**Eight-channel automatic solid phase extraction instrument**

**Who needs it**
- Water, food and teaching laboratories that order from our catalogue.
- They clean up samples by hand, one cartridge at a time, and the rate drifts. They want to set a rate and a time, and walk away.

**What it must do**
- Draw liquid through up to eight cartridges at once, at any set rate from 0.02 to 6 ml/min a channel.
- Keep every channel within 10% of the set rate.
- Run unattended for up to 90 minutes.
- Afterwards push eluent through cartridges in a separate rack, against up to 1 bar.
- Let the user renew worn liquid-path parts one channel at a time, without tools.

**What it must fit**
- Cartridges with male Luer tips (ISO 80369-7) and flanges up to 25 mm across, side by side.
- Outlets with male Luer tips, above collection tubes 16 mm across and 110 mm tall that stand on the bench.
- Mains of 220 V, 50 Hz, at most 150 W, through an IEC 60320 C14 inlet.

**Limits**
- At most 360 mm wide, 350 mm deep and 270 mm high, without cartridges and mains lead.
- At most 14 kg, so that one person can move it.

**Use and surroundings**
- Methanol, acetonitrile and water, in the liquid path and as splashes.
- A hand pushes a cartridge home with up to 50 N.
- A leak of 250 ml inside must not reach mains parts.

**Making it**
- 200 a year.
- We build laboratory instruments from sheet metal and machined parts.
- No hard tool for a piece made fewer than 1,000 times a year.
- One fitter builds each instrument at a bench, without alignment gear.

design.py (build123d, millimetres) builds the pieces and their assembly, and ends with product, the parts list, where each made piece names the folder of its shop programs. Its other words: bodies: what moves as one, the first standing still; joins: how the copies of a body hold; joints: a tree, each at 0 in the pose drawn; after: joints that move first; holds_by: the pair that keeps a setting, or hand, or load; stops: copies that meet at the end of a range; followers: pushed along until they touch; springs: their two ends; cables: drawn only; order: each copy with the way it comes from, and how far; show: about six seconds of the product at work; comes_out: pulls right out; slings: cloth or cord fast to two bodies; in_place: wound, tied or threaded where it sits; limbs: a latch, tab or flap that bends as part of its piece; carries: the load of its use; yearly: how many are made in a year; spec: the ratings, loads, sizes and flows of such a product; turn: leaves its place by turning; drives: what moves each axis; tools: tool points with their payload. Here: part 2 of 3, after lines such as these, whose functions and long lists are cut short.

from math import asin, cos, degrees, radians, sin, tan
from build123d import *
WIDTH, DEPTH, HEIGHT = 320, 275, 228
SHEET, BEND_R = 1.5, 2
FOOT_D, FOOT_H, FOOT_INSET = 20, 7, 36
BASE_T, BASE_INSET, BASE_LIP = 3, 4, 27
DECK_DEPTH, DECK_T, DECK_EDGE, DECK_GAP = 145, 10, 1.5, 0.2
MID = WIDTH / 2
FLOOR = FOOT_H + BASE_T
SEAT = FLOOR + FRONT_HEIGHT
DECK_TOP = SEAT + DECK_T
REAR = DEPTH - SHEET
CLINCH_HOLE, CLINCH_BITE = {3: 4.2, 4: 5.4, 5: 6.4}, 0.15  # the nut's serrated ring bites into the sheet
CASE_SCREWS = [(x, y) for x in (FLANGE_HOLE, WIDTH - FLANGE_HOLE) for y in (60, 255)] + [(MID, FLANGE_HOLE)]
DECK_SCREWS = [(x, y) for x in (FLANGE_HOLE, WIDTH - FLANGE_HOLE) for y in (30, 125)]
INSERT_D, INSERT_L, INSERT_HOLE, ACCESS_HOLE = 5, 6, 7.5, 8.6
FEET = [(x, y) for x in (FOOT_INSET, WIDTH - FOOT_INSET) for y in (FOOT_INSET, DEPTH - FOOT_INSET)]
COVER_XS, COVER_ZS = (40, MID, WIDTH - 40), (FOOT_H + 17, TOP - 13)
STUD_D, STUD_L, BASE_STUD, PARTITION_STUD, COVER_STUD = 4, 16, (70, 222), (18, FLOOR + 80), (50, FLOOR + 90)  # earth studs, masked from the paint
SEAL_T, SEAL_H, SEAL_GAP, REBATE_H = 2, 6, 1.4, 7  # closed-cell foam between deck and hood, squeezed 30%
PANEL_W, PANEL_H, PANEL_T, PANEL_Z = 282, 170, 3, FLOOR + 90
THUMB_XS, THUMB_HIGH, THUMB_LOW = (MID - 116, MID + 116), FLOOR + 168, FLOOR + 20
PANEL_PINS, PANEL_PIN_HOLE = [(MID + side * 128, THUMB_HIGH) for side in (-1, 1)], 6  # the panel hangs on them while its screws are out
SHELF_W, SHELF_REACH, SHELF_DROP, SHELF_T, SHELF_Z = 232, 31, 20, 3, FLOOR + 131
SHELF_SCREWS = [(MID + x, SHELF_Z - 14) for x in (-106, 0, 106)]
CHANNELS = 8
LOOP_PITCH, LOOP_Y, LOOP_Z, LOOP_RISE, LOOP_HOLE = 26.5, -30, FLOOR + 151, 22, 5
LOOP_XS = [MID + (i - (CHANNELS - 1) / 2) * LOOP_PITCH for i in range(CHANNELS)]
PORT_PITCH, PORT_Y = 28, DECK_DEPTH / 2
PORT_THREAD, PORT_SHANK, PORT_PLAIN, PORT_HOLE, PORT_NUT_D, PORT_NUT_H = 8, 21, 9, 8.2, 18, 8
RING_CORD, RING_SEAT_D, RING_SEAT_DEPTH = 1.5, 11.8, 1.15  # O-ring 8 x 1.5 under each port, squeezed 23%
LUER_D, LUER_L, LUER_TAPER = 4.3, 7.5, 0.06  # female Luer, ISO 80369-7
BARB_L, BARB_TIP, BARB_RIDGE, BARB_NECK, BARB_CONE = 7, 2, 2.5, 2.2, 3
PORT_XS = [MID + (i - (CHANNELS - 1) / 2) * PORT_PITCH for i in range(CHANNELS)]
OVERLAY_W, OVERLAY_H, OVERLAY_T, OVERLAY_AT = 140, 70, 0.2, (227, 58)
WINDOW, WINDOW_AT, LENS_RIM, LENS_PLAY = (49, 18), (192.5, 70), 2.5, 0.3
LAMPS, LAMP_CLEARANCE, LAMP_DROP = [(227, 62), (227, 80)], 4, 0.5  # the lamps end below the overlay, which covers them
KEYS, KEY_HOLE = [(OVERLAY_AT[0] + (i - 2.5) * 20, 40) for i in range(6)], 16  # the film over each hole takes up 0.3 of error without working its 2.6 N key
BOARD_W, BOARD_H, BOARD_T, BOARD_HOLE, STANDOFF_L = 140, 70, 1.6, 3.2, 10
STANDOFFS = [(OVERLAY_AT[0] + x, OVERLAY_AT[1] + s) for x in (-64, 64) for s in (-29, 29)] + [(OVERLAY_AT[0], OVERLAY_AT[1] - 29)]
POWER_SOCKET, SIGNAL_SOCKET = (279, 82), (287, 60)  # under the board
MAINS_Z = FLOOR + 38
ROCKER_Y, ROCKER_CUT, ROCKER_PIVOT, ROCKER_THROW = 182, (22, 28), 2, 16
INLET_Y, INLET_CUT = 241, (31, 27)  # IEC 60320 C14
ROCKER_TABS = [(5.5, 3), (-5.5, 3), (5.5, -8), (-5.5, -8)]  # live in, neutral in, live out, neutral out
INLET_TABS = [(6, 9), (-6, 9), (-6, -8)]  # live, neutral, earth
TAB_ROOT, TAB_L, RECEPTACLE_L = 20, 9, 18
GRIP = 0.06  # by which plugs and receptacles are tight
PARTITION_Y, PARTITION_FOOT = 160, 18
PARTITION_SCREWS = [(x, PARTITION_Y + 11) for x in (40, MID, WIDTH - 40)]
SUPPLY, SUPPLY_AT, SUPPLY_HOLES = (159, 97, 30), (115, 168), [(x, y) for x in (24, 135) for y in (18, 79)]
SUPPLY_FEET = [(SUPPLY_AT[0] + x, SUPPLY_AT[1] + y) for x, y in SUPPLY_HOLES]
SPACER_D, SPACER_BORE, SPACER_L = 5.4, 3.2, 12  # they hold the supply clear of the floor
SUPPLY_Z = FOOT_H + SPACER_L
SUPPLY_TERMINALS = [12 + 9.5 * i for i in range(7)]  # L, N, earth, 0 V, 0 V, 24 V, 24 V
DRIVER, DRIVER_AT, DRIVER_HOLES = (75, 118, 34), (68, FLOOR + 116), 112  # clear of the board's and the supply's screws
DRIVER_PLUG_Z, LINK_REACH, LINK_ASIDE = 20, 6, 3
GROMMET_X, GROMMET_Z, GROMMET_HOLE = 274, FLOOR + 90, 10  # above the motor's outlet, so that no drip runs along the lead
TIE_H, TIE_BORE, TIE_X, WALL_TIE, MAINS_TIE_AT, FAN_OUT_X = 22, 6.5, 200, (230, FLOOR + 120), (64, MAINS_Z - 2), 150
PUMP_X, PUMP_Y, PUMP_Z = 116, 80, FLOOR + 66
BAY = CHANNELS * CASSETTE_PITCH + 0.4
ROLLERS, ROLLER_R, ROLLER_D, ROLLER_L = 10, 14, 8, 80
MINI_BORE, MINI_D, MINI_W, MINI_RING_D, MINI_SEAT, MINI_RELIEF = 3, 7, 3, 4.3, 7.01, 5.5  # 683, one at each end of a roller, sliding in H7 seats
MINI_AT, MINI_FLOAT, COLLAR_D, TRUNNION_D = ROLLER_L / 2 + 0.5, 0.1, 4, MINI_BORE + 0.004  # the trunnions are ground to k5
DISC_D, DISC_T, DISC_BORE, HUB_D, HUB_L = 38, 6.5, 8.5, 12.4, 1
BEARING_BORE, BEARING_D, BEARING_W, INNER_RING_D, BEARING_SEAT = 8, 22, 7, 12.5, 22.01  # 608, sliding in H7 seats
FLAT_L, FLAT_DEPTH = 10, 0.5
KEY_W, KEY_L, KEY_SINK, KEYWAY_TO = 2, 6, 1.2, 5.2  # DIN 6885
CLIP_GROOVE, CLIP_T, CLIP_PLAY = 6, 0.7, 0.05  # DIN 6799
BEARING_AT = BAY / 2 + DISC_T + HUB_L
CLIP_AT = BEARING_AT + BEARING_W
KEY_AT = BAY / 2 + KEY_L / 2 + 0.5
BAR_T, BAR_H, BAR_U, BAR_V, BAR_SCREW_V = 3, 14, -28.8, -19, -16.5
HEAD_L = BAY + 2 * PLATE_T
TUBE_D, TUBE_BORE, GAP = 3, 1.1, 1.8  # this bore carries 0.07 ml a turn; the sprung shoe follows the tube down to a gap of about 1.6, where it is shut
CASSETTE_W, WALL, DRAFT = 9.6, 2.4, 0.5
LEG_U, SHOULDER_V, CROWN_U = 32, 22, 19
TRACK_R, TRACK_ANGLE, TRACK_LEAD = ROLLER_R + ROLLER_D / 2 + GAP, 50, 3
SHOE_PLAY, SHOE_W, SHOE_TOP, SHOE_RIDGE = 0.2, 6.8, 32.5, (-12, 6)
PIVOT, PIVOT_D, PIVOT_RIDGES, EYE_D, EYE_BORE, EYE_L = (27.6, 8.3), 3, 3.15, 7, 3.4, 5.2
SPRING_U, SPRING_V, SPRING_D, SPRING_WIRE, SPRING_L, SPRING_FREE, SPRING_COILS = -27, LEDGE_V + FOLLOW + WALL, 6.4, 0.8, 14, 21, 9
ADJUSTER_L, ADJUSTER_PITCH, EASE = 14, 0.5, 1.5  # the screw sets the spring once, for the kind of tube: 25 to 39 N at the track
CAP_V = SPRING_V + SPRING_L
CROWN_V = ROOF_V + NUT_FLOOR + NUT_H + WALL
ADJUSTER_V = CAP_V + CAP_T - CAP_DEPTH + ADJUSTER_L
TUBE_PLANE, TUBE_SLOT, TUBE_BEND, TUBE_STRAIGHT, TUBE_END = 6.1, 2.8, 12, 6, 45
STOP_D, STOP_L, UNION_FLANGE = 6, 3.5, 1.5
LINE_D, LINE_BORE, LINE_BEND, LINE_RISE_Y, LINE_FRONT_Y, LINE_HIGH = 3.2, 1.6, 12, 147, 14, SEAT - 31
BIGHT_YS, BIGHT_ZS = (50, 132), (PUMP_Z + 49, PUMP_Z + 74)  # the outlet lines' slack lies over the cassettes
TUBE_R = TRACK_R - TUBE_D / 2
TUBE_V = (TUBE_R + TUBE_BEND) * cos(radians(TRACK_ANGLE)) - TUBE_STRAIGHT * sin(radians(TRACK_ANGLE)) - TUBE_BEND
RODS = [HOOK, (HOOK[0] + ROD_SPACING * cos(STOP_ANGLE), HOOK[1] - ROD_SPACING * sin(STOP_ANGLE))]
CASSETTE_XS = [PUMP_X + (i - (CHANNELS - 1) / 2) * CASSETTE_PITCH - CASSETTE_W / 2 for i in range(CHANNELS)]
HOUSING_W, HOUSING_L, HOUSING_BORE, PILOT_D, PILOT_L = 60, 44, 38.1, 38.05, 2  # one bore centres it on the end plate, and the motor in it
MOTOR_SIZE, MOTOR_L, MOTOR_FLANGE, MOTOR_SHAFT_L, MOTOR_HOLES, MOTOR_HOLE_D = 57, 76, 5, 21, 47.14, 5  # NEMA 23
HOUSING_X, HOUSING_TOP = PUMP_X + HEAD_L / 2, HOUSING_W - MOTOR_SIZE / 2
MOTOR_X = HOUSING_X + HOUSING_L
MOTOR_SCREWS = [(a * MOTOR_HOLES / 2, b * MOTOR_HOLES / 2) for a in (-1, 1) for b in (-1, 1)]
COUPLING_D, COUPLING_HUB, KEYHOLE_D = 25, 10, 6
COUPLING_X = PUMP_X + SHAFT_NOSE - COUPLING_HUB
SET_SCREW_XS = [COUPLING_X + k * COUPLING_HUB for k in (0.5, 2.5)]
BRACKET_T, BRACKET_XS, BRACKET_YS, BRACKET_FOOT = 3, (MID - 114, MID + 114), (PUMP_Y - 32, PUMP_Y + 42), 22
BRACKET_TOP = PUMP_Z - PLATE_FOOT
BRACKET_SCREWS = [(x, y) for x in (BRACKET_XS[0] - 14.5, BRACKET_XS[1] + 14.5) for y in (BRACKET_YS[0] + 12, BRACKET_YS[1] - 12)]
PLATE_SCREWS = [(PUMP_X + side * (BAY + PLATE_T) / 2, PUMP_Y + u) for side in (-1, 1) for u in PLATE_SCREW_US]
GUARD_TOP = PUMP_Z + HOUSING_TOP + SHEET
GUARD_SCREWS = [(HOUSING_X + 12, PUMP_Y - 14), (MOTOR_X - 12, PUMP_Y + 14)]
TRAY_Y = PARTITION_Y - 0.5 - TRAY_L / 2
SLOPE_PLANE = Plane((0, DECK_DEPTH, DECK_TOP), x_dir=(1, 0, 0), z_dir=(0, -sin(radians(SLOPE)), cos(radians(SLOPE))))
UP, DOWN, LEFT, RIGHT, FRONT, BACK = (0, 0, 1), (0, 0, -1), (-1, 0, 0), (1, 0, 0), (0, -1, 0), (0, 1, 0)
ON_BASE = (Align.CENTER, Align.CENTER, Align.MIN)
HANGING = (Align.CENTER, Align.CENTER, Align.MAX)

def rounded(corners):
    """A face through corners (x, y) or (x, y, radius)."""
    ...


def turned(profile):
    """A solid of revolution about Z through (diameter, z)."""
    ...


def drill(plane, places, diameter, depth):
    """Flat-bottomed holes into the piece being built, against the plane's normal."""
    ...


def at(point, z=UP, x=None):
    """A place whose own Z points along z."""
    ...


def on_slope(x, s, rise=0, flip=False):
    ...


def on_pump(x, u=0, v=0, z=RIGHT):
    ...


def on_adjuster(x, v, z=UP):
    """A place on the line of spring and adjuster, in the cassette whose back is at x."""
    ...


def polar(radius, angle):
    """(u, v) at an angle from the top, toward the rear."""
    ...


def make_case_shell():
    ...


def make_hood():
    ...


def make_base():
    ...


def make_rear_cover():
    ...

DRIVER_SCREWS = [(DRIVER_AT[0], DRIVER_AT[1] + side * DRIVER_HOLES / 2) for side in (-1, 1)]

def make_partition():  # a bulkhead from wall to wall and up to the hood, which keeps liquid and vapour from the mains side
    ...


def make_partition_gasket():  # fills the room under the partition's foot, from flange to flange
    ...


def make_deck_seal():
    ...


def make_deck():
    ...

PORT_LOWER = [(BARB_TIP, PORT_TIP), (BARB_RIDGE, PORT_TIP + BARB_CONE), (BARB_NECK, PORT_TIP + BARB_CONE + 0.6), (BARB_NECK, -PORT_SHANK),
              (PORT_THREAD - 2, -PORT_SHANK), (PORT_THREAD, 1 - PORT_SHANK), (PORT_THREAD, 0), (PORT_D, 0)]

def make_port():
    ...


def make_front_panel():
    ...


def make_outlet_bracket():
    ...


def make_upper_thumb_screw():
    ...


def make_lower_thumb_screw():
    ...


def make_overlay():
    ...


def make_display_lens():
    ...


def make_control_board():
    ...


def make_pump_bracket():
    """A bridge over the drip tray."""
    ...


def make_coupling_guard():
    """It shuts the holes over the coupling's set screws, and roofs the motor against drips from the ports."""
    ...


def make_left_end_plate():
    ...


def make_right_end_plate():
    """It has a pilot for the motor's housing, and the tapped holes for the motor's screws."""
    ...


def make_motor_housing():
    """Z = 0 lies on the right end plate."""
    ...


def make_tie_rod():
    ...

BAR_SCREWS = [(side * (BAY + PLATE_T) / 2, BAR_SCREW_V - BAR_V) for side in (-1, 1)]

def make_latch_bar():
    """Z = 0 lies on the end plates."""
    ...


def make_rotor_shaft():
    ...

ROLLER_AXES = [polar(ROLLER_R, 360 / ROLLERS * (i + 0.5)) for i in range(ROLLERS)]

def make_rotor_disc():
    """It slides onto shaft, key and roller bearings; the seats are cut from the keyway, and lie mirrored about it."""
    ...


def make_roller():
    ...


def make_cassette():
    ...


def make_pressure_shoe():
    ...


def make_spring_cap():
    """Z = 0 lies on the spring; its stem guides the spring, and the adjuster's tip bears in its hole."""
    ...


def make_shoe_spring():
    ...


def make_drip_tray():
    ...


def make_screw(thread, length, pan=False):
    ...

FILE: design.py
def make_nut(thread, across_flats, height, collar=0):
    with BuildPart() as nut:
        with BuildSketch():
            RegularPolygon(across_flats / 2, 6, major_radius=False)
        extrude(amount=height)
        Cylinder(across_flats / 2 - 0.15, height + collar, align=ON_BASE)
        Cylinder(thread / 2, height + collar, align=ON_BASE, mode=Mode.SUBTRACT)
    return nut.part


def make_ring(bore, outside, low, high):
    return turned([(bore, low), (outside, low), (outside, high), (bore, high)])


def make_clinch_nut(thread):
    body_d, body_h = {3: (6.3, 1.5), 4: (7.9, 2), 5: (8.7, 2)}[thread]
    ring = CLINCH_HOLE[thread] + CLINCH_BITE
    return turned([(thread, -0.9), (CLINCH_HOLE[thread], -0.9), (ring, -0.7), (ring, 0), (body_d, 0), (body_d, body_h), (thread, body_h)])


def make_pin(diameter, low, high):
    return turned([(0, low), (diameter - 1, low), (diameter, low + 0.5), (diameter, high - 0.5), (diameter - 1, high), (0, high)])


def make_stud():
    return turned([(0, 0), (STUD_D, 0), (STUD_D, STUD_L - 0.5), (STUD_D - 1, STUD_L), (0, STUD_L)])


def make_panel_pin():
    """A weld pin; its flange centres it in the hole."""
    return turned([(0, 0), (5.5, 0), (5.5, 0.8), (4, 2), (4, 11), (3, 12), (0, 12)])


def make_spacer():
    ring = SPACER_D + CLINCH_BITE
    return turned([(SPACER_BORE, 0), (ring, 0), (ring, 0.8), (SPACER_D, 1), (SPACER_D, SPACER_L), (SPACER_BORE, SPACER_L)])


def make_port_nut():
    """Knurled, to be turned by hand."""
    return turned([(PORT_THREAD, 0), (PORT_NUT_D - 1, 0), (PORT_NUT_D, 0.5), (PORT_NUT_D, PORT_NUT_H - 0.5), (PORT_NUT_D - 1, PORT_NUT_H), (PORT_THREAD, PORT_NUT_H)])


def make_port_seal():
    with BuildPart() as ring:
        Torus((PORT_THREAD + RING_CORD) / 2, RING_CORD / 2)
    return ring.part


def make_pivot_pin():
    return turned([(0, -8), (PIVOT_D - 0.6, -8), (PIVOT_RIDGES, -7.6), (PIVOT_RIDGES, -5.8), (PIVOT_D, -5.4), (PIVOT_D, 0), (5.2, 0), (4.6, 1), (2.6, 1.6), (0, 1.6)])


def make_key():
    with BuildPart() as key:
        with BuildSketch():
            SlotOverall(KEY_L, KEY_W)
        extrude(amount=KEY_W)
    return key.part


def make_clip():
    with BuildPart() as clip:
        add(make_ring(CLIP_GROOVE, 12, 0, CLIP_T))
        Box(6, 5.3, CLIP_T, align=(Align.MIN, Align.CENTER, Align.MIN), mode=Mode.SUBTRACT)
    return clip.part


def make_foot():
    return turned([(4.3, 0), (FOOT_D, 0), (FOOT_D - 2, FOOT_H - 1), (FOOT_D - 4, FOOT_H), (9, FOOT_H), (9, 3), (4.3, 3)])


def make_grommet():
    return turned([(6, -2), (13, -2), (14, 0), (GROMMET_HOLE, 0), (GROMMET_HOLE, SHEET), (11.2, SHEET), (GROMMET_HOLE, SHEET + 2), (6, SHEET + 2)])


def make_cable_tie():
    with BuildPart() as tie:
        Box(16, 16, 1.5, align=ON_BASE)
        Box(4, 4, TIE_H, align=ON_BASE)
        with Locations(at((0, 0, TIE_H), RIGHT)):
            Cylinder(TIE_BORE / 2 + 1.2, 4)
            Cylinder(TIE_BORE / 2, 4, mode=Mode.SUBTRACT)
    return tie.part


# ---------------------------------------------------------------- bought: drive

def make_motor_stator():
    """Z = 0 is the flange's face; the shaft points to +Z."""
    with BuildPart() as motor:
        with BuildSketch():
            RectangleRounded(MOTOR_SIZE, MOTOR_SIZE, 4)
            with GridLocations(MOTOR_HOLES, MOTOR_HOLES, 2, 2):
                Circle(MOTOR_HOLE_D / 2, mode=Mode.SUBTRACT)
        extrude(amount=-MOTOR_FLANGE)
        with BuildSketch(Plane.XY.offset(-MOTOR_FLANGE)):
            Rectangle(MOTOR_SIZE, MOTOR_SIZE)
            with GridLocations(MOTOR_SIZE, MOTOR_SIZE, 2, 2):
                RectangleRounded(19, 19, 4.5, mode=Mode.SUBTRACT)
        extrude(amount=MOTOR_FLANGE - MOTOR_L)
        Cylinder(PILOT_D / 2, 1.6, align=ON_BASE)
        add(turned([(0, 2), (8.06, 2), (8.06, -11.9), (35.4, -11.9), (35.4, 11.9 - MOTOR_L), (8.06, 11.9 - MOTOR_L), (8.06, 2 - MOTOR_L), (0, 2 - MOTOR_L)]), mode=Mode.SUBTRACT)
        with Locations((MOTOR_SIZE / 2, 0, MOTOR_X - GROMMET_X)):
            Box(6, 12, 12)
    return motor.part


def make_motor_rotor():
    with BuildPart() as rotor:
        add(turned([(0, MOTOR_SHAFT_L), (7, MOTOR_SHAFT_L), (8, MOTOR_SHAFT_L - 0.5), (8, -12), (35, -12), (35, 12 - MOTOR_L), (8, 12 - MOTOR_L), (8, 3 - MOTOR_L), (0, 3 - MOTOR_L)]))
        with Locations((0, 4 - FLAT_DEPTH, MOTOR_SHAFT_L)):
            Box(8, 1, 15, align=(Align.CENTER, Align.MIN, Align.MAX), mode=Mode.SUBTRACT)
    return rotor.part


def coupling_jaws(*angles):
    with BuildSketch() as jaws:
        for angle in angles:
            Polygon((0, 0), polar(COUPLING_D, angle + 25), polar(COUPLING_D, angle - 25), align=None)
        Circle(COUPLING_D / 2, mode=Mode.INTERSECT)
        Circle(6, mode=Mode.SUBTRACT)
    return jaws.sketch


def make_coupling_hub():
    with BuildPart() as hub:
        add(make_ring(8, COUPLING_D, 0, COUPLING_HUB))
        with BuildSketch(Plane.XY.offset(COUPLING_HUB)):
            add(coupling_jaws(45, 225))
        extrude(amount=COUPLING_HUB - 1)
        drill(Plane.XZ, [(0, COUPLING_HUB / 2)], 4, COUPLING_D)
    return hub.part


def make_coupling_spider():
    with BuildPart() as spider:
        with BuildSketch():
            Circle(COUPLING_D / 2)
            Circle(3, mode=Mode.SUBTRACT)
            add(coupling_jaws(45, 135, 225, 315), mode=Mode.SUBTRACT)
        extrude(amount=COUPLING_HUB)
    return spider.part


# ---------------------------------------------------------------- bought: liquid path

def hose(path, outside, bore):
    with BuildPart() as tube:
        with BuildSketch(Plane(path @ 0, z_dir=path % 0)):
            Circle(outside / 2)
            Circle(bore / 2, mode=Mode.SUBTRACT)
        sweep(path=path)
    return tube.part


def make_pump_tube():
    leave = polar(TUBE_R, TRACK_ANGLE)
    bend = leave + polar(TUBE_STRAIGHT, 90 + TRACK_ANGLE)
    level = Vector(bend.X + TUBE_BEND * sin(radians(TRACK_ANGLE)), TUBE_V)
    leave_f, bend_f, level_f = ((-p.X, p.Y) for p in (leave, bend, level))
    with BuildLine() as path:
        Line((-TUBE_END, TUBE_V), level_f)
        TangentArc(level_f, bend_f, tangent=RIGHT)
        Line(bend_f, leave_f)
        ThreePointArc(leave_f, (0, TUBE_R), leave)
        Line(leave, bend)
        TangentArc(bend, level, tangent=bend - leave)
        Line(level, (TUBE_END, TUBE_V))
    with BuildPart() as tube:
        add(hose(path.wire(), TUBE_D, TUBE_BORE))
        with Locations(*[at((side * (LEG_U + WALL), TUBE_V, 0), (side, 0, 0)) for side in (-1, 1)]):
            add(make_ring(TUBE_D - 0.5, STOP_D, 0, STOP_L))
    return tube.part


def make_line(*points):
    with BuildLine() as path:
        FilletPolyline(*points, radius=LINE_BEND)
    with BuildPart() as line:
        add(hose(path.wire(), LINE_D, LINE_BORE))
        for end, inward in (points[:2], points[:-3:-1]):  # each end is stretched over its barb
            with Locations(Plane(end, z_dir=Vector(inward) - Vector(end))):
                Cylinder(LINE_D / 2 + 0.2, BARB_L, align=ON_BASE)
                Cylinder(BARB_NECK / 2 - 0.02, BARB_L, align=ON_BASE, mode=Mode.SUBTRACT)
    return line.part


def union_mouth(channel, side):
    """Where a line meets the flange of a cassette's front (-1) or rear (1) union."""
    return (CASSETTE_XS[channel] + TUBE_PLANE, PUMP_Y + side * (TUBE_END + UNION_FLANGE), PUMP_Z + TUBE_V)


def make_inlet_line(channel):
    (x, y, z), port = union_mouth(channel, 1), PORT_XS[channel]
    return make_line((x, y, z), (x, LINE_RISE_Y, z), ((x + port) / 2, LINE_RISE_Y, LINE_HIGH), (port, PORT_Y, LINE_HIGH), (port, PORT_Y, DECK_TOP - PORT_SHANK))


def make_outlet_line(channel):
    """324 to 371 long inside the case; with the panel laid aside and the cassette open, 272 to 290 of that are needed."""
    (x, y, z), loop = union_mouth(channel, -1), LOOP_XS[channel]
    (near, far), (low, high), rise = BIGHT_YS, BIGHT_ZS, tan(radians(LOOP_RISE))
    inside, outside = (loop, (LOOP_Z - high) / rise - PANEL_T / 2, high), (loop, LOOP_Y, LOOP_Z - (LOOP_Y + PANEL_T / 2) * rise)
    return make_line((x, y, z), (x, LINE_FRONT_Y, z), (x, LINE_FRONT_Y, low), (x, far, low), (x, far, high), (loop, near, high), inside, outside, (loop, LOOP_Y, SHELF_Z + UNION_FLANGE))


LINE_BARB = [(d, UNION_FLANGE - PORT_SHANK - z) for d, z in PORT_LOWER[3::-1]]


def make_union():
    """A barb for the pump tube below z = 0, and one for the line above the flange."""
    return turned([(0.8, -5), (1.1, -5), (1.6, -3), (1.2, -3), (1.2, 0), (5, 0), (5, UNION_FLANGE), *LINE_BARB, (0.8, UNION_FLANGE + BARB_L)])


def make_outlet_coupling():
    """A barb above, a groove for the bracket, and a male Luer cone below."""
    low = -SHELF_T - 0.2
    return turned([(1, UNION_FLANGE + BARB_L), *LINE_BARB[::-1], (6, UNION_FLANGE), (6, 0), (4, 0), (4, low), (6, low), (6, low - 1),
                   (4 + LUER_TAPER * LUER_L, low - 1), (4, low - 1 - LUER_L), (1, low - 1 - LUER_L)])


# ---------------------------------------------------------------- bought: electrics

def snap_in_body(bezel, cut, proud, tabs):
    """A panel part: its bezel on z = 0, two sprung catches behind the sheet, and blade terminals."""
    edge = cut[1] / 2 - 0.1
    with BuildPart() as body:
        with BuildSketch():
            RectangleRounded(*bezel, 1.5)
        extrude(amount=proud)
        chamfer(body.edges().group_by(Axis.Z)[-1], 0.6)
        Box(cut[0] - 0.2, 2 * edge, TAB_ROOT, align=HANGING)
        with BuildSketch(Plane.YZ):
            for side in (-1, 1):
                Polygon((side * edge, -SHEET), (side * (edge + 0.7), -SHEET), (side * edge, -SHEET - 5), align=None)
        extrude(amount=3, both=True)
        with Locations(*[(*tab, -TAB_ROOT) for tab in tabs]):
            Box(6.3, 0.8, TAB_L, align=HANGING)
    return body.part


def make_mains_inlet():
    with BuildPart() as inlet:
        add(snap_in_body((34, 29), INLET_CUT, 2.5, INLET_TABS))
        with BuildSketch(Plane.XY.offset(2.5)):
            add(rounded([(3.5, -12.2, 1.5), (3.5, 12.2, 1.5), (-8, 12.2, 1), (-12.8, 7.4, 1), (-12.8, -7.4, 1), (-8, -12.2, 1)]))
            with Locations((-2.6, -7), (-2.6, 7), (-6.6, 0)):
                Rectangle(4, 2, mode=Mode.SUBTRACT)
        extrude(amount=-16, mode=Mode.SUBTRACT)
        with BuildSketch(Plane.XY.offset(2.5)):  # the seam of the fuse drawer
            with Locations((10, 0)):
                Rectangle(9, 24.4)
                Rectangle(8, 23.4, mode=Mode.SUBTRACT)
        extrude(amount=-1.5, mode=Mode.SUBTRACT)
    return inlet.part


def make_switch_body():
    with BuildPart() as body:
        add(snap_in_body((25, 31), ROCKER_CUT, 2, ROCKER_TABS))
        with Locations((0, 0, 2)):
            Box(19.4, 25.4, 11, align=HANGING, mode=Mode.SUBTRACT)
        with Locations(at((0, 0, -ROCKER_PIVOT), RIGHT)):
            Cylinder(1.25, 21, mode=Mode.SUBTRACT)
    return body.part


def make_switch_rocker():
    """About its pivot, in the middle of its throw."""
    with BuildPart() as rocker:
        with BuildSketch(Plane.YZ):
            Polygon((-11.5, 6.4), (0, 5), (11.5, 6.4), (12, 0), (10, -4), (-10, -4), (-12, 0), align=None)
        extrude(amount=9.6, both=True)
        with Locations(at((0, 0, 0), RIGHT)):
            Cylinder(1.2, 20.8)
    return rocker.part


def make_receptacle():
    with BuildPart() as sleeve:
        Box(8.6, 4, RECEPTACLE_L, align=HANGING)
        Box(6.3, 0.8 - GRIP, TAB_L, align=HANGING, mode=Mode.SUBTRACT)
    return sleeve.part


LUG_T, LUG_L, LUG_RISE, EARTH_NUT_H = 0.8, 17, 2, 3.2


def make_ring_lug():
    with BuildPart() as lug:
        with BuildSketch():
            Circle(4)
            Rectangle(LUG_L - 6, 3.6, align=(Align.MIN, Align.CENTER))
            Circle(2.15, mode=Mode.SUBTRACT)
        extrude(amount=LUG_T)
        with Locations(at((LUG_L - 8, 0, LUG_RISE), RIGHT)):
            Cylinder(LUG_RISE, 8, align=ON_BASE)
    return lug.part


def make_supply():
    length, width, height = SUPPLY
    with BuildPart() as supply:
        Box(length, width, height, align=Align.MIN)
        with Locations((0, 0, 6)):
            Box(14, width, height, align=Align.MIN, mode=Mode.SUBTRACT)
        with Locations(*[(0, y, 6) for y in SUPPLY_TERMINALS]):
            Box(13, 8.5, 12, align=(Align.MIN, Align.CENTER, Align.MIN))
        with Locations(*[(6, y, 18) for y in SUPPLY_TERMINALS]):
            Cylinder(3, 2, align=ON_BASE)
        with Locations((length / 2 + 7, width / 2, height)):
            with GridLocations(10, 0, 13, 1):
                Box(4, width - 20, 1, align=HANGING, mode=Mode.SUBTRACT)
        drill(Plane.XY.offset(5), SUPPLY_HOLES, 3, 5)
    return supply.part


PLUG = (14, 31, 12)  # six-way terminal plug
DRIVER_SOCKETS = [(DRIVER[0] / 2, side * DRIVER_PLUG_Z, DRIVER[2] - 12) for side in (-1, 1)]  # motor and supply, signals


def make_driver():
    """It stands on its heat sink at z = 0, with both sockets toward +X."""
    width, length, height = DRIVER
    with BuildPart() as driver:
        Box(width, length, 3, align=ON_BASE)
        Box(width, length - 16, height, align=ON_BASE)
        with Locations((-width / 2, 0, 18)):
            with GridLocations(0, 8, 1, 12):
                Box(12, 4, 30, mode=Mode.SUBTRACT, align=(Align.MIN, Align.CENTER, Align.CENTER))
        with Locations(*DRIVER_SOCKETS):
            Box(8, PLUG[1] - 2, PLUG[2] - 4, align=(Align.MAX, Align.CENTER, Align.CENTER), mode=Mode.SUBTRACT)
        drill(Plane.XY.offset(3), [(0, side * DRIVER_HOLES / 2) for side in (-1, 1)], 4.3, 3)
    return driver.part


def make_terminal_plug():
    with BuildPart() as plug:
        Box(*PLUG, align=(Align.MIN, Align.CENTER, Align.CENTER))
        Box(7.5, PLUG[1] - 2, PLUG[2] - 4 + GRIP, align=(Align.MAX, Align.CENTER, Align.CENTER))
        drill(Plane.XY.offset(PLUG[2] / 2), [(PLUG[0] / 2, (i - 2.5) * 5.08) for i in range(6)], 3.5, 2)
    return plug.part


def make_socket(ways):
    with BuildPart() as socket:
        Box(2.5 * ways + 2.4, 5.8, 7, align=ON_BASE)
        with Locations((0, 0, 2)):
            Box(2.5 * ways + 0.8, 4.2, 5, align=ON_BASE, mode=Mode.SUBTRACT)
            Box(1.2, 2.9, 5, align=(Align.CENTER, Align.MIN, Align.MIN), mode=Mode.SUBTRACT)
    return socket.part


PLUG_TOP = 10


def make_plug(ways):
    with BuildPart() as plug:
        with Locations((0, 0, 2)):
            Box(2.5 * ways + 0.8, 4.2 + GRIP, PLUG_TOP - 2, align=ON_BASE)
            Box(1, 2.8, PLUG_TOP - 2, align=(Align.CENTER, Align.MIN, Align.MIN))
    return plug.part


def make_display():
    with BuildPart() as display:
        Box(50.3, 19, 8, align=ON_BASE)
    return display.part


def make_key_switch():
    with BuildPart() as key:
        Box(6, 6, 3.5, align=ON_BASE)
        Cylinder(1.7, 10, align=ON_BASE)
    return key.part


def make_lamp():
    """A 3 mm lamp on its spacer."""
    with BuildPart() as lamp:
        Cylinder(1.5, STANDOFF_L - LAMP_DROP, align=ON_BASE)
        fillet(lamp.edges().group_by(Axis.Z)[-1], 1.2)
        Cylinder(2, 6, align=ON_BASE)
    return lamp.part


# ---------------------------------------------------------------- places

ROCKER_PLACE, INLET_PLACE = (at((0, y, MAINS_Z), LEFT, FRONT) for y in (ROCKER_Y, INLET_Y))
MAINS_TABS = [place * Location((*tab, -TAB_ROOT)) for place, tabs in ((INLET_PLACE, INLET_TABS), (ROCKER_PLACE, ROCKER_TABS)) for tab in tabs]
DRIVER_PLACE = at((DRIVER_AT[0], PARTITION_Y + SHEET, DRIVER_AT[1]), BACK)
BOARD_SOCKETS = [on_slope(*where, -STANDOFF_L - BOARD_T, True) for where in (POWER_SOCKET, SIGNAL_SOCKET)]
# The inlet's earth lug has a nut of its own; the branches to supply, partition and rear cover lie on top of it.
LUGS = [Location((*BASE_STUD, FLOOR + i * LUG_T + (EARTH_NUT_H if i else 0)), (0, 0, angle)) for i, angle in enumerate((120, 240, 190, 50))]
LUGS += [at((PARTITION_STUD[0], PARTITION_Y + SHEET, PARTITION_STUD[1]), BACK, UP), at((COVER_STUD[0], REAR, COVER_STUD[1]), FRONT)]
STUDS = [at((*BASE_STUD, FOOT_H)), at((PARTITION_STUD[0], PARTITION_Y, PARTITION_STUD[1]), BACK), at((COVER_STUD[0], DEPTH, COVER_STUD[1]), FRONT)]
TIES = [at((TIE_X, PARTITION_Y + SHEET, DRIVER_AT[1] + rise), BACK) for rise in (5 - DRIVER_PLUG_Z, DRIVER_PLUG_Z)]
TIES += [at((WIDTH - SHEET, *WALL_TIE), LEFT, UP), at((MAINS_TIE_AT[0], PARTITION_Y + SHEET, MAINS_TIE_AT[1]), BACK)]
SIDES = ((-1, LEFT), (1, RIGHT))

if __name__ == "__main__":
    port, upper_thumb, lower_thumb, rod, disc, roller = make_port(), make_upper_thumb_screw(), make_lower_thumb_screw(), make_tie_rod(), make_rotor_disc(), make_roller()
    cassette, shoe, adjuster, pump_tube, union, outlet = make_cassette(), make_pressure_shoe(), make_screw(3, ADJUSTER_L), make_pump_tube(), make_union(), make_outlet_coupling()
    nut3, nut4, nut5 = make_clinch_nut(3), make_clinch_nut(4), make_clinch_nut(5)
    pan3, pan3_long, supply_screw, pan4, pan4_long = (make_screw(*size, True) for size in ((3, 6), (3, 8), (3, 16), (4, 8), (4, 10)))
    cap4, cap4_long, motor_screw, cap5 = make_screw(4, 10), make_screw(4, 20), make_screw(4, 60), make_screw(5, 10)
    inner_ring, outer_ring = make_ring(BEARING_BORE, INNER_RING_D, 0, BEARING_W), make_ring(INNER_RING_D + 0.6, BEARING_D, 0, BEARING_W)
    mini_inner, mini_outer = make_ring(MINI_BORE, MINI_RING_D, 0, MINI_W), make_ring(MINI_RING_D + 0.3, MINI_D, 0, MINI_W)
    standoff, insert, foot, stud = make_ring(3, CLINCH_HOLE[3], 0, STANDOFF_L), make_ring(4, INSERT_D, -INSERT_L, 0), make_foot(), make_stud()
    port_washer, port_nut, lock_nut, earth_nut = make_ring(8.4, 16, 0, 1.6), make_port_nut(), make_nut(3, 5.5, 2.4, 1.6), make_nut(4, 7, EARTH_NUT_H)
    pivot_pin, set_screw, key, clip, hub = make_pivot_pin(), make_pin(4, -8, 0), make_key(), make_clip(), make_coupling_hub()
    spring, spring_cap, tie, port_seal, panel_pin, spacer = make_shoe_spring(), make_spring_cap(), make_cable_tie(), make_port_seal(), make_panel_pin(), make_spacer()
    receptacle, lug, terminal_plug, key_switch, lamp = make_receptacle(), make_ring_lug(), make_terminal_plug(), make_key_switch(), make_lamp()
    assembly = Compound(children=[
        Location() * make_base(),  # Base-1
        Location() * make_case_shell(),  # Case shell-1
        Location() * make_hood(),  # Hood-1
        at((0, DEPTH, 0), FRONT) * make_rear_cover(),  # Rear cover-1
        Location() * make_partition(),  # Partition-1
        at((0, 0, FLOOR)) * make_partition_gasket(),  # Partition gasket-1
        at((0, 0, SEAT)) * make_deck(),  # Deck-1
        at((MID, DECK_DEPTH, SEAT + REBATE_H / 2), FRONT) * make_deck_seal(),  # Deck seal-1
        *[at((x, PORT_Y, DECK_TOP)) * port for x in PORT_XS],  # Port
        *[at((x, PORT_Y, DECK_TOP - RING_SEAT_DEPTH / 2)) * port_seal for x in PORT_XS],  # Port seal
        *[at((x, PORT_Y, SEAT), DOWN) * port_washer for x in PORT_XS],  # Port washer
        *[at((x, PORT_Y, SEAT - 1.6), DOWN) * port_nut for x in PORT_XS],  # Port nut
        *[at((*p, SEAT), DOWN) * insert for p in DECK_SCREWS],  # Deck insert
        *[at((*p, SEAT - SHEET), DOWN) * pan4 for p in DECK_SCREWS],  # Deck screw
        at((0, 0, 0), FRONT) * make_front_panel(),  # Front panel-1
        *[at((x, 0, z), BACK) * panel_pin for x, z in PANEL_PINS],  # Panel pin
        *[at((x, -PANEL_T, THUMB_HIGH), FRONT) * upper_thumb for x in THUMB_XS],  # Upper thumb screw
        *[at((x, -PANEL_T, THUMB_LOW), FRONT) * lower_thumb for x in THUMB_XS],  # Lower thumb screw
        *[at((x, SHEET, z), BACK) * nut4 for z in (THUMB_HIGH, THUMB_LOW) for x in THUMB_XS],  # Panel nut
        Location() * make_outlet_bracket(),  # Outlet bracket-1
        *[at((x, 0, z), BACK) * nut3 for x, z in SHELF_SCREWS],  # Bracket nut
        *[at((x, -PANEL_T - SHELF_T, z), FRONT) * pan3_long for x, z in SHELF_SCREWS],  # Bracket screw
        *[at((x, LOOP_Y, SHELF_Z)) * outlet for x in LOOP_XS],  # Outlet coupling
        *[at((*p, FOOT_H), DOWN) * foot for p in FEET],  # Foot
        *[at((*p, FLOOR)) * nut4 for p in FEET],  # Foot nut
        *[at((*p, FOOT_H - 3), DOWN) * pan4 for p in FEET],  # Foot screw
        *[at((*p, FLOOR + SHEET)) * nut4 for p in CASE_SCREWS],  # Case nut
        *[at((*p, FOOT_H), DOWN) * pan4 for p in CASE_SCREWS],  # Case screw
        *[at((x, REAR - t, z), FRONT) * nut4 for z, t in zip(COVER_ZS, (BASE_T, SHEET)) for x in COVER_XS],  # Cover nut
        *[at((x, DEPTH, z), BACK) * pan4 for z in COVER_ZS for x in COVER_XS],  # Cover screw
        *[at((*p, FLOOR + 2 * SHEET)) * nut4 for p in PARTITION_SCREWS],  # Partition nut
        *[at((*p, FOOT_H), DOWN) * pan4_long for p in PARTITION_SCREWS],  # Partition screw
        on_slope(0, 0) * make_overlay(),  # Overlay-1
        on_slope(*WINDOW_AT, -SHEET) * make_display_lens(),  # Display lens-1
        *[on_slope(*p, 0, True) * standoff for p in STANDOFFS],  # Standoff
        on_slope(*OVERLAY_AT, -STANDOFF_L - BOARD_T) * make_control_board(),  # Control board-1
        *[on_slope(*p, -STANDOFF_L - BOARD_T, True) * pan3 for p in STANDOFFS],  # Board screw
        on_slope(*WINDOW_AT, -STANDOFF_L) * make_display(),  # Display-1
        *[on_slope(*p, -STANDOFF_L) * key_switch for p in KEYS],  # Key switch
        *[on_slope(*p, -STANDOFF_L) * lamp for p in LAMPS],  # Lamp
        BOARD_SOCKETS[0] * make_socket(2),  # Power socket-1
        BOARD_SOCKETS[0] * make_plug(2),  # Power plug-1
        BOARD_SOCKETS[1] * make_socket(4),  # Signal socket-1
        BOARD_SOCKETS[1] * make_plug(4),  # Signal plug-1
        INLET_PLACE * make_mains_inlet(),  # Mains inlet-1
        ROCKER_PLACE * make_switch_body(),  # Switch body-1
        ROCKER_PLACE * Location((0, 0, -ROCKER_PIVOT), (ROCKER_THROW / 2, 0, 0)) * make_switch_rocker(),  # Switch rocker-1
        *[place * receptacle for place in MAINS_TABS],  # Receptacle
        *[place * stud for place in STUDS],  # Earth stud
        *[place * lug for place in LUGS],  # Ring lug
        *[LUGS[i] * Location((0, 0, LUG_T)) * earth_nut for i in (0, 3, 4, 5)],  # Earth nut
        *[place * tie for place in TIES],  # Cable tie
        at((*SUPPLY_AT, SUPPLY_Z)) * make_supply(),  # Power supply-1
        *[at((*p, FOOT_H)) * spacer for p in SUPPLY_FEET],  # Supply spacer
        *[at((*p, FOOT_H), DOWN) * supply_screw for p in SUPPLY_FEET],  # Supply screw
        DRIVER_PLACE * make_driver(),  # Stepper driver-1
        *[DRIVER_PLACE * Location(p) * terminal_plug for p in DRIVER_SOCKETS],  # Terminal plug
        *[at((x, PARTITION_Y, z), FRONT) * nut4 for x, z in DRIVER_SCREWS],  # Driver nut
        *[at((x, PARTITION_Y + SHEET + 3, z), BACK) * pan4 for x, z in DRIVER_SCREWS],  # Driver screw
        at((GROMMET_X, PARTITION_Y, GROMMET_Z), BACK) * make_grommet(),  # Grommet-1
        Location() * make_pump_bracket(),  # Pump bracket-1
        *[at((*p, FLOOR + BRACKET_T)) * nut5 for p in BRACKET_SCREWS],  # Pump nut
        *[at((*p, FOOT_H), DOWN) * cap5 for p in BRACKET_SCREWS],  # Pump screw
        on_pump(PUMP_X - BAY / 2) * make_left_end_plate(),  # Left end plate-1
        on_pump(PUMP_X + BAY / 2) * make_right_end_plate(),  # Right end plate-1
        *[at((*p, BRACKET_TOP - BRACKET_T), DOWN) * cap4 for p in PLATE_SCREWS],  # Plate screw
        *[on_pump(PUMP_X, *p) * rod for p in RODS],  # Tie rod
        *[on_pump(PUMP_X + side * HEAD_L / 2, *p, way) * cap4_long for side, way in SIDES for p in RODS],  # Rod screw
        at((PUMP_X, PUMP_Y + BAR_U, PUMP_Z + BAR_V), FRONT) * make_latch_bar(),  # Latch bar-1
        *[on_pump(PUMP_X + x, BAR_U - BAR_T, BAR_V + v, FRONT) * pan3_long for x, v in BAR_SCREWS],  # Bar screw

        on_pump(PUMP_X) * make_rotor_shaft(),  # Rotor shaft-1
        *[at((PUMP_X + side * KEY_AT, PUMP_Y, PUMP_Z + DISC_BORE / 2 - KEY_SINK)) * key for side in (-1, 1)],  # Parallel key
        *[at((PUMP_X + side * BAY / 2, PUMP_Y, PUMP_Z), way, UP) * disc for side, way in SIDES],  # Rotor disc
        *[on_pump(PUMP_X, p.X, p.Y) * roller for p in ROLLER_AXES],  # Roller
        *[on_pump(PUMP_X + side * MINI_AT, p.X, p.Y, way) * mini_inner for side, way in SIDES for p in ROLLER_AXES],  # Roller bearing inner ring
        *[on_pump(PUMP_X + side * MINI_AT, p.X, p.Y, way) * mini_outer for side, way in SIDES for p in ROLLER_AXES],  # Roller bearing outer ring
        *[on_pump(PUMP_X + side * BEARING_AT, z=way) * inner_ring for side, way in SIDES],  # Bearing inner ring
        *[on_pump(PUMP_X + side * BEARING_AT, z=way) * outer_ring for side, way in SIDES],  # Bearing outer ring
        *[on_pump(PUMP_X + side * CLIP_AT, z=way) * clip for side, way in SIDES],  # Circlip
        *[at((COUPLING_X + (1 + side) * 1.5 * COUPLING_HUB, PUMP_Y, PUMP_Z), (-side, 0, 0), (0, -side, 0)) * hub for side in (-1, 1)],  # Coupling hub
        on_pump(COUPLING_X + COUPLING_HUB) * make_coupling_spider(),  # Coupling spider-1
        *[on_pump(x, 0, 12 - FLAT_DEPTH, UP) * set_screw for x in SET_SCREW_XS],  # Set screw
        on_pump(HOUSING_X) * make_motor_housing(),  # Motor housing-1
        at((MOTOR_X, PUMP_Y, PUMP_Z), LEFT) * make_motor_stator(),  # Motor stator-1
        at((MOTOR_X, PUMP_Y, PUMP_Z), LEFT, FRONT) * make_motor_rotor(),  # Motor rotor-1
        *[on_pump(MOTOR_X + MOTOR_FLANGE, *p) * motor_screw for p in MOTOR_SCREWS],  # Motor screw
        Location() * make_coupling_guard(),  # Coupling guard-1
        *[at((*p, GUARD_TOP)) * pan4 for p in GUARD_SCREWS],  # Guard screw
        *[on_pump(x) * cassette for x in CASSETTE_XS],  # Cassette
        *[on_pump(x + WALL + SHOE_PLAY) * shoe for x in CASSETTE_XS],  # Pressure shoe
        *[on_pump(x + WALL + EYE_L + 2 * SHOE_PLAY, *PIVOT) * pivot_pin for x in CASSETTE_XS],  # Pivot pin
        *[on_adjuster(x, SPRING_V) * spring for x in CASSETTE_XS],  # Shoe spring
        *[on_adjuster(x, CAP_V) * spring_cap for x in CASSETTE_XS],  # Spring cap
        *[on_adjuster(x, CROWN_V - WALL, DOWN) * lock_nut for x in CASSETTE_XS],  # Adjuster nut
        *[on_adjuster(x, ADJUSTER_V) * adjuster for x in CASSETTE_XS],  # Adjuster
        *[on_pump(x + TUBE_PLANE) * pump_tube for x in CASSETTE_XS],  # Pump tube
        *[on_pump(x + TUBE_PLANE, TUBE_END, TUBE_V, BACK) * union for x in CASSETTE_XS],  # Inlet union
        *[on_pump(x + TUBE_PLANE, -TUBE_END, TUBE_V, FRONT) * union for x in CASSETTE_XS],  # Outlet union
        Location() * make_inlet_line(0),  # Inlet line A-1
        Location() * make_inlet_line(1),  # Inlet line B-1
        Location() * make_inlet_line(2),  # Inlet line C-1
        Location() * make_inlet_line(3),  # Inlet line D-1
        Location() * make_inlet_line(4),  # Inlet line E-1
        Location() * make_inlet_line(5),  # Inlet line F-1
        Location() * make_inlet_line(6),  # Inlet line G-1
        Location() * make_inlet_line(7),  # Inlet line H-1
        Location() * make_outlet_line(0),  # Outlet line A-1
        Location() * make_outlet_line(1),  # Outlet line B-1
        Location() * make_outlet_line(2),  # Outlet line C-1
        Location() * make_outlet_line(3),  # Outlet line D-1
        Location() * make_outlet_line(4),  # Outlet line E-1
        Location() * make_outlet_line(5),  # Outlet line F-1
        Location() * make_outlet_line(6),  # Outlet line G-1
        Location() * make_outlet_line(7),  # Outlet line H-1
        at((MID, TRAY_Y, FLOOR)) * make_drip_tray(),  # Drip tray-1
    ])


def many(piece, count):
    return [f"{piece}-{i + 1}" for i in range(count)]


def made(folder, material, finish, **more):
    return {"folder": folder, "material": material, "finish": finish, **more}


def bought(name, material, finish, grams, **more):
    return {"bought": name, "material": material, "finish": finish, "grams": grams, **more}


def thread(diameter, pitch, start, end, male=False):
    return {"male": male, "d": diameter, "pitch": pitch, "from": list(start), "to": list(end)}


def put(copies, way, travel, **more):
    return {"put": [copies] if isinstance(copies, str) else copies, "from": list(way), "travel": travel, **more}


def point(place, local=(0, 0, 0)):
    return [round(v, 2) for v in (place * Location(local)).position]


def wire(diameter, colour, *stations):
    return {"d": diameter, "finish": f"{colour} plastic", "through": [["frame", list(p), list(way)] for p, way in stations]}


CASE_PAINT = "#b9b9bf paint"
LETTERS = "ABCDEFGH"
NUMBERS = range(1, CHANNELS + 1)
SLOPE_OUT, SLOPE_IN = list(SLOPE_PLANE.z_dir), list(-SLOPE_PLANE.z_dir)
INLET_LINES, OUTLET_LINES = ([f"{kind} line {letter}-1" for letter in LETTERS] for kind in ("Inlet", "Outlet"))
THUMB_SCREWS = {f"{row.lower()} screw {i}": (f"{row} thumb screw-{i}", x, z) for row, z in (("Upper", THUMB_HIGH), ("Lower", THUMB_LOW)) for i, x in enumerate(THUMB_XS, 1)}
THUMB_PITCH, PANEL_OFF, LATCH_OPEN, SHOE_RANGE = 0.7, 210, 5.5, [-2.1, 2]
ADJUSTER_RANGE = [round(360 * travel / ADJUSTER_PITCH) for travel in (CROWN_V - ADJUSTER_V, EASE)]
UNSCREWED = round((PANEL_OFF + 10) / THUMB_PITCH) * 360
PANEL_FREE = {name: UNSCREWED for name in THUMB_SCREWS}
MOTOR = "NEMA 23 hybrid stepper motor 57 x 76, 1.8 deg, 3 A, 1.8 N m"
COUPLING = "jaw coupling 25 x 30, bores 8 and 8, 5 N m"
SWITCH = "rocker switch KCD4, double pole, 250 V 16 A, unlit, with green polyamide rocker"
LINE = "solvent-grade TPE tube 1.6 x 3.2"
TAB_ENDS = [point(place, (0, 0, -RECEPTACLE_L)) for place in MAINS_TABS]
LUG_ENDS = [(point(place, (LUG_L, 0, LUG_RISE)), list(place.x_axis.direction)) for place in LUGS]
LUG_ENTRIES = [(p, [-v for v in way]) for p, way in LUG_ENDS]
TERMINALS = [(SUPPLY_AT[0], SUPPLY_AT[1] + y, SUPPLY_Z + 12) for y in SUPPLY_TERMINALS]
MOTOR_TIE, SIGNAL_TIE, POWER_TIE, MAINS_TIE = (point(place, (0, 0, TIE_H)) for place in TIES)


def pumping(angle):
    """The rotor at an angle, with its rollers rolling back along the tubes."""
    return {"rotor": angle, **{f"roller {i + 1}": -angle * (2 * ROLLER_R / ROLLER_D + 1) for i in range(ROLLERS)}}


def driver_terminal(plug, way):
    return point(DRIVER_PLACE * Location(DRIVER_SOCKETS[plug]), (PLUG[0], (way - 2.5) * 5.08, 0))


def cores(tie, plug, ways):
    """The four cores that leave a cable's sheath for their ways of a driver plug."""
    return [wire(1.4, colour, ((FAN_OUT_X, tie[1], tie[2] - (i - 1.5) * 0.8), LEFT), (driver_terminal(plug, way), LEFT))
            for i, (colour, way) in enumerate(zip(("black", "green", "red", "blue"), ways))]


def link(way):
    """A bow of wire round one way of the driver's signal plug, which carries the 5 V core on to the next input."""
    x, y, z = driver_terminal(0, way)
    return wire(1.4, "black", (driver_terminal(0, way - 1), RIGHT), ((x + LINK_REACH, y + LINK_ASIDE, z), DOWN), (driver_terminal(0, way + 1), LEFT))


def in_mains_tie(across, rise, way):
    """One of the four mains leads where it passes their tie, which keeps a lead that leaves its blade from the metal."""
    x, y, z = MAINS_TIE
    return (x, y + 1.25 * across, z + 1.25 * rise), way


def roller_rings(ring, roller):
    return [f"Roller bearing {ring} ring-{roller + end}" for end in (0, ROLLERS)]


def over_supply(terminal, reach, height):
    """A wire's way out of a terminal of the supply, up and over its lid."""
    x, y, z = TERMINALS[terminal]
    return ((x, y, z), LEFT), ((x - reach, y, (z + height) / 2), UP), ((x + 5, y, height), RIGHT)


product = {
    "name": "Eight-channel solid phase extraction instrument",
    "yearly": 200,
    "pieces": {
        "Base": made("base", "steel DC01", CASE_PAINT),
        "Case shell": made("case_shell", "steel DC01", CASE_PAINT),
        "Hood": made("hood", "steel DC01", CASE_PAINT),
        "Rear cover": made("rear_cover", "steel DC01", CASE_PAINT),
        "Partition": made("partition", "steel DC01", CASE_PAINT),
        "Partition gasket": made("partition_gasket", "foam", "dark grey foam"),  # self-adhesive closed-cell polyethylene, as is the deck seal
        "Deck seal": made("deck_seal", "foam", "grey foam"),
        "Deck": made("deck", "PP", "#b0b0b4 plastic"),
        "Port": made("port", "PP", "#e4e2dc plastic", threads=[thread(PORT_THREAD, 1.25, (0, 0, -PORT_SHANK), (0, 0, -PORT_PLAIN), True)]),
        "Front panel": made("front_panel", "stainless steel 304", "stainless steel"),
        "Upper thumb screw": made("upper_thumb_screw", "stainless steel 303", "chrome"),
        "Lower thumb screw": made("lower_thumb_screw", "stainless steel 303", "chrome"),
        "Outlet bracket": made("outlet_bracket", "PP", "#d2d2ce plastic"),
        "Overlay": made("overlay", "PET", "#3a8fd2 plastic"),  # clear film, printed on its back except over lens and lamps
        "Display lens": made("display_lens", "acrylic", "#8f9296 plastic"),
        "Control board": made("control_board", "FR4", "green plastic"),
        "Pump bracket": made("pump_bracket", "steel DC01", "zinc steel"),
        "Coupling guard": made("coupling_guard", "steel DC01", "zinc steel"),
        "Left end plate": made("left_end_plate", "aluminium 6061-T6", "black anodised aluminium"),
        "Right end plate": made("right_end_plate", "aluminium 6061-T6", "black anodised aluminium"),
        "Motor housing": made("motor_housing", "aluminium 6061-T6", "black anodised aluminium"),
        "Tie rod": made("tie_rod", "stainless steel 303", "stainless steel"),
        "Latch bar": made("latch_bar", "stainless steel 304", "stainless steel"),
        "Rotor shaft": made("rotor_shaft", "stainless steel 303", "stainless steel"),
        "Rotor disc": made("rotor_disc", "stainless steel 303", "stainless steel"),
        "Roller": made("roller", "stainless steel 303", "stainless steel"),
        "Cassette": made("cassette", "acetal (POM)", "white plastic"),
        "Pressure shoe": made("pressure_shoe", "acetal (POM)", "#c8c8c0 plastic"),
        "Shoe spring": made("shoe_spring", "stainless steel 304", "stainless steel"),
        "Spring cap": made("spring_cap", "acetal (POM)", "white plastic"),
        "Drip tray": made("drip_tray", "PP", "white plastic"),
        "Port washer": {"bought": "NYLON M8"},
        "Port seal": {"bought": "ORING 8x1.5", "material": "rubber EPDM"},  # EPDM bears methanol, acetonitrile and water
        "Port nut": bought("knurled nut M8 x 8, 18 across", "PP", "white plastic", 1.5, threads=[thread(PORT_THREAD, 1.25, (0, 0, 0), (0, 0, PORT_NUT_H))]),
        "Deck insert": {"bought": "INSERT M4x6"},
        **{name: {"bought": "ISO7045 M4x8 A2"} for name in ("Deck screw", "Foot screw", "Case screw", "Cover screw", "Driver screw", "Guard screw")},
        **{name: {"bought": "CLINCH M4"} for name in ("Panel nut", "Foot nut", "Case nut", "Cover nut", "Partition nut", "Driver nut")},
        **{name: {"bought": "ISO7045 M3x8 A2"} for name in ("Bracket screw", "Bar screw")},
        "Partition screw": {"bought": "ISO7045 M4x10 A2"},
        "Board screw": {"bought": "ISO7045 M3x6 A2"},
        "Supply screw": {"bought": "ISO7045 M3x16 A2"},
        "Plate screw": {"bought": "ISO4762 M4x10 A2"},  # fitted with thread locker, as are rod, bar, pump, motor and set screws
        "Motor screw": {"bought": "ISO4762 M4x60 A2"},
        "Adjuster": {"bought": "ISO4762 M3x14 A2"},  # set with a 2.5 key, on the bench or with the pump at rest
        "Bracket nut": {"bought": "CLINCH M3"},  # of the hardened kind, for stainless sheet
        "Pump nut": {"bought": "CLINCH M5"},
        "Pump screw": {"bought": "ISO4762 M5x10 A2"},
        "Rod screw": {"bought": "ISO4762 M4x20 A2"},
        "Set screw": {"bought": "ISO4026 M4x8 A2"},
        "Standoff": {"bought": "STANDOFF M3x10"},
        "Earth stud": {"bought": "STUD M4x16"},
        "Earth nut": {"bought": "ISO4032 M4", "material": "stainless steel 304"},
        "Adjuster nut": {"bought": "ISO10511 M3", "material": "stainless steel 304"},
        "Circlip": {"bought": "DIN6799 6", "material": "stainless spring steel 301"},
        "Bearing inner ring": {"bought": "BEARING 608"},
        "Bearing outer ring": {"bought": "BEARING 608"},
        **{f"Roller bearing {ring} ring": {"bought": "BEARING 683"} for ring in ("inner", "outer")},  # stainless, shielded
        "Panel pin": bought("weld pin 4 x 12 with flange", "stainless steel 304", "stainless steel", 1.3),
        "Supply spacer": bought("self-clinching through spacer 3.2 x 12", "free-cutting steel 11SMnPb30", "zinc steel", 1.4),
        "Parallel key": bought("parallel key DIN 6885 A 2x2x6", "stainless steel 304", "stainless steel", 0.2),
        "Pivot pin": bought("grooved pin with round head ISO 8746 3x8", "stainless steel 304", "stainless steel", 0.6),
        "Foot": bought("rubber foot 20 x 7 with steel washer", "rubber", "black rubber", 3),
        "Grommet": bought("grommet 6 x 10", "rubber", "black rubber", 0.6),
        "Cable tie": bought("adhesive stand-off mount 22 with cable tie", "PA6 V0", "white plastic", 1),
        "Motor stator": bought(MOTOR, "mild steel S235", "black paint", 800),
        "Motor rotor": bought(MOTOR, "steel C45", "steel", 330),
        "Coupling hub": bought(COUPLING, "aluminium 6061-T6", "aluminium", 14, threads=[thread(4, 0.7, (0, COUPLING_D / 2, COUPLING_HUB / 2), (0, 4, COUPLING_HUB / 2))]),
        "Coupling spider": bought(COUPLING, "TPU", "red plastic", 3),
        "Pump tube": bought("two-stop peristaltic pump tube 1.1 x 3", "TPE", "#e6d9a8 plastic", 0.8, tube=TUBE_D),
        **{name: bought("barbed reducing union 1 to 1.6", "PP", "white plastic", 0.1) for name in ("Inlet union", "Outlet union")},
        **{f"{kind} line {letter}": bought(LINE, "TPE", "#f0ece0 plastic", grams, tube=LINE_D) for kind, grams in (("Inlet", 1.4), ("Outlet", 2.6)) for letter in LETTERS},
        "Outlet coupling": bought("male Luer coupling with 1.6 barb and panel groove", "PP", "#e8e4d8 plastic", 0.2),
        "Mains inlet": bought("IEC 60320 C14 snap-in inlet 250 V 10 A with fuse 5 x 20 T2A", "PA6 V0", "black plastic", 16),
        "Switch body": bought(SWITCH, "PA6 V0", "#14281e plastic", 11),
        "Switch rocker": bought(SWITCH, "PA6 V0", "#128a52 plastic", 3),
        "Receptacle": bought("insulated blade receptacle 6.3, 16 A", "brass C260", "blue plastic", 1),
        "Ring lug": bought("toothed ring lug M4 for 1.5 mm2", "copper", "tin", 1),
        "Power supply": bought("enclosed power supply 220 V to 24 V 6.5 A 150 W", "aluminium 5052-H32", "aluminium", 480,
                               threads=[thread(3, 0.5, (*p, 0), (*p, 5)) for p in SUPPLY_HOLES]),
        "Stepper driver": bought("microstepping driver DM542, 20 to 50 V, 4.2 A peak", "aluminium 6063-T6", "black paint", 260),
        "Terminal plug": bought("keyed terminal plug 5.08, six ways, 12 A", "PA6 V0", "green plastic", 10),
        "Display": bought("four-digit LED display CA56-12SRWA", "PC", "dark grey plastic", 8),
        "Key switch": bought("tactile switch 6 x 6 x 10, 2.6 N, 12 V 50 mA", "PA6", "black plastic", 0.4),
        "Lamp": bought("indicator LED 3 mm on spacer, 2 V 5 mA", "PC", "#b8d8e8 plastic", 0.2),
        "Power socket": bought("JST XH header, two ways, 3 A", "PA6 V0", "white plastic", 0.3),
        "Power plug": bought("JST XH plug, two ways, 3 A", "PA6 V0", "white plastic", 0.3),
        "Signal socket": bought("JST XH header, four ways, 3 A", "PA6 V0", "white plastic", 0.5),
        "Signal plug": bought("JST XH plug, four ways, 3 A", "PA6 V0", "white plastic", 0.5),
    },
    "bodies": {
        "frame": ["Base-1"],
        "rotor": ["Rotor shaft-1", "Motor rotor-1", "Coupling spider-1", *many("Roller bearing outer ring", 2 * ROLLERS),
                  *[copy for piece in ("Rotor disc", "Parallel key", "Bearing inner ring", "Circlip", "Coupling hub", "Set screw") for copy in many(piece, 2)]],
        **{f"roller {i + 1}": [f"Roller-{i + 1}", *roller_rings("inner", i + 1)] for i in range(ROLLERS)},
        **{f"cassette {n}": [f"{piece}-{n}" for piece in ("Cassette", "Pivot pin", "Shoe spring", "Adjuster nut", "Pump tube", "Inlet union", "Outlet union")] for n in NUMBERS},
        **{f"shoe {n}": [f"Pressure shoe-{n}"] for n in NUMBERS},
        **{f"adjuster {n}": [f"Adjuster-{n}", f"Spring cap-{n}"] for n in NUMBERS},
        "rocker": ["Switch rocker-1"],
        "front panel": ["Front panel-1", "Outlet bracket-1", *many("Panel pin", 2), *many("Bracket nut", 3), *many("Bracket screw", 3), *many("Outlet coupling", CHANNELS), *OUTLET_LINES],
        **{name: [copy] for name, (copy, *_) in THUMB_SCREWS.items()},
    },
    "joins": [
        ["Hood-1", "Case shell-1", "weld"],  # TIG seams along both side walls, ground flush
        ["Partition-1", "Case shell-1", "weld"], ["Partition-1", "Hood-1", "weld"],  # stitched from behind, and closed all round with seam sealer under the paint
        *[[copy, "Front panel-1", "weld"] for copy in many("Panel pin", 2)],  # by capacitor discharge, which leaves the face unmarked
        *[[copy, "Case shell-1", "press"] for copy in many("Panel nut", 4) + many("Case nut", 5)],
        *[[copy, "Base-1", "press"] for copy in many("Foot nut", 4) + many("Cover nut", 3) + many("Supply spacer", 4) + ["Earth stud-1"]],
        *[[copy, "Hood-1", "press"] for copy in many("Standoff", 5) + many("Cover nut", 6)[3:]],
        *[[copy, "Partition-1", "press"] for copy in many("Driver nut", 2) + many("Partition nut", 3) + ["Earth stud-2", "Grommet-1"]],  # the grommet is squeezed in and held by its lips
        *[[copy, "Front panel-1", "press"] for copy in many("Bracket nut", 3)],
        *[[copy, "Pump bracket-1", "press"] for copy in many("Pump nut", 4)], ["Earth stud-3", "Rear cover-1", "press"],
        *[[copy, "Deck-1", "press"] for copy in many("Deck insert", 4)],  # knurled, and melted in
        *[[f"Cable tie-{i}", "Partition-1", "glue"] for i in (1, 2, 4)], ["Cable tie-3", "Case shell-1", "glue"],
        ["Partition gasket-1", "Base-1", "glue"], ["Deck seal-1", "Hood-1", "glue"],
        ["Overlay-1", "Hood-1", "glue"], ["Display lens-1", "Overlay-1", "glue"],
        *[[copy, "Control board-1", "solder"] for copy in ["Display-1", "Power socket-1", "Signal socket-1"] + many("Key switch", 6) + many("Lamp", 2)],
        ["Power plug-1", "Power socket-1", "press"], ["Signal plug-1", "Signal socket-1", "press"],  # plugs and receptacles hold by their sprung contacts
        *[[copy, "Stepper driver-1", "press"] for copy in many("Terminal plug", 2)],
        ["Mains inlet-1", "Case shell-1", "snap"], ["Switch body-1", "Case shell-1", "snap"],
        *[[copy, "Mains inlet-1" if i < len(INLET_TABS) else "Switch body-1", "press"] for i, copy in enumerate(many("Receptacle", len(MAINS_TABS)))],
        *[[copy, "Rotor shaft-1", "press"] for copy in many("Bearing inner ring", 2)],
        *[[copy, f"Roller-{i + 1}", "press"] for i in range(ROLLERS) for copy in roller_rings("inner", i + 1)],
        *[join for n, letter in zip(NUMBERS, LETTERS) for join in (
            [f"Pivot pin-{n}", f"Cassette-{n}", "press"], [f"Pump tube-{n}", f"Cassette-{n}", "clamp"],  # the tube is squeezed into its slots, with a stop outside each
            [f"Inlet union-{n}", f"Pump tube-{n}", "press"], [f"Outlet union-{n}", f"Pump tube-{n}", "press"],
            [f"Inlet line {letter}-1", f"Port-{n}", "press"], [f"Inlet line {letter}-1", f"Inlet union-{n}", "press"],
            [f"Outlet line {letter}-1", f"Outlet union-{n}", "press"], [f"Outlet line {letter}-1", f"Outlet coupling-{n}", "press"],
            [f"Outlet coupling-{n}", "Outlet bracket-1", "snap"])],
        ["Drip tray-1", "Base-1", "rests"],
    ],
    # Each line is fast on a barb at both ends, and its slack follows the cassette and the panel.
    "slings": [sling for n, inlet, outlet in zip(NUMBERS, INLET_LINES, OUTLET_LINES) for sling in ([inlet, "frame", f"cassette {n}"], [outlet, "front panel", f"cassette {n}"])],
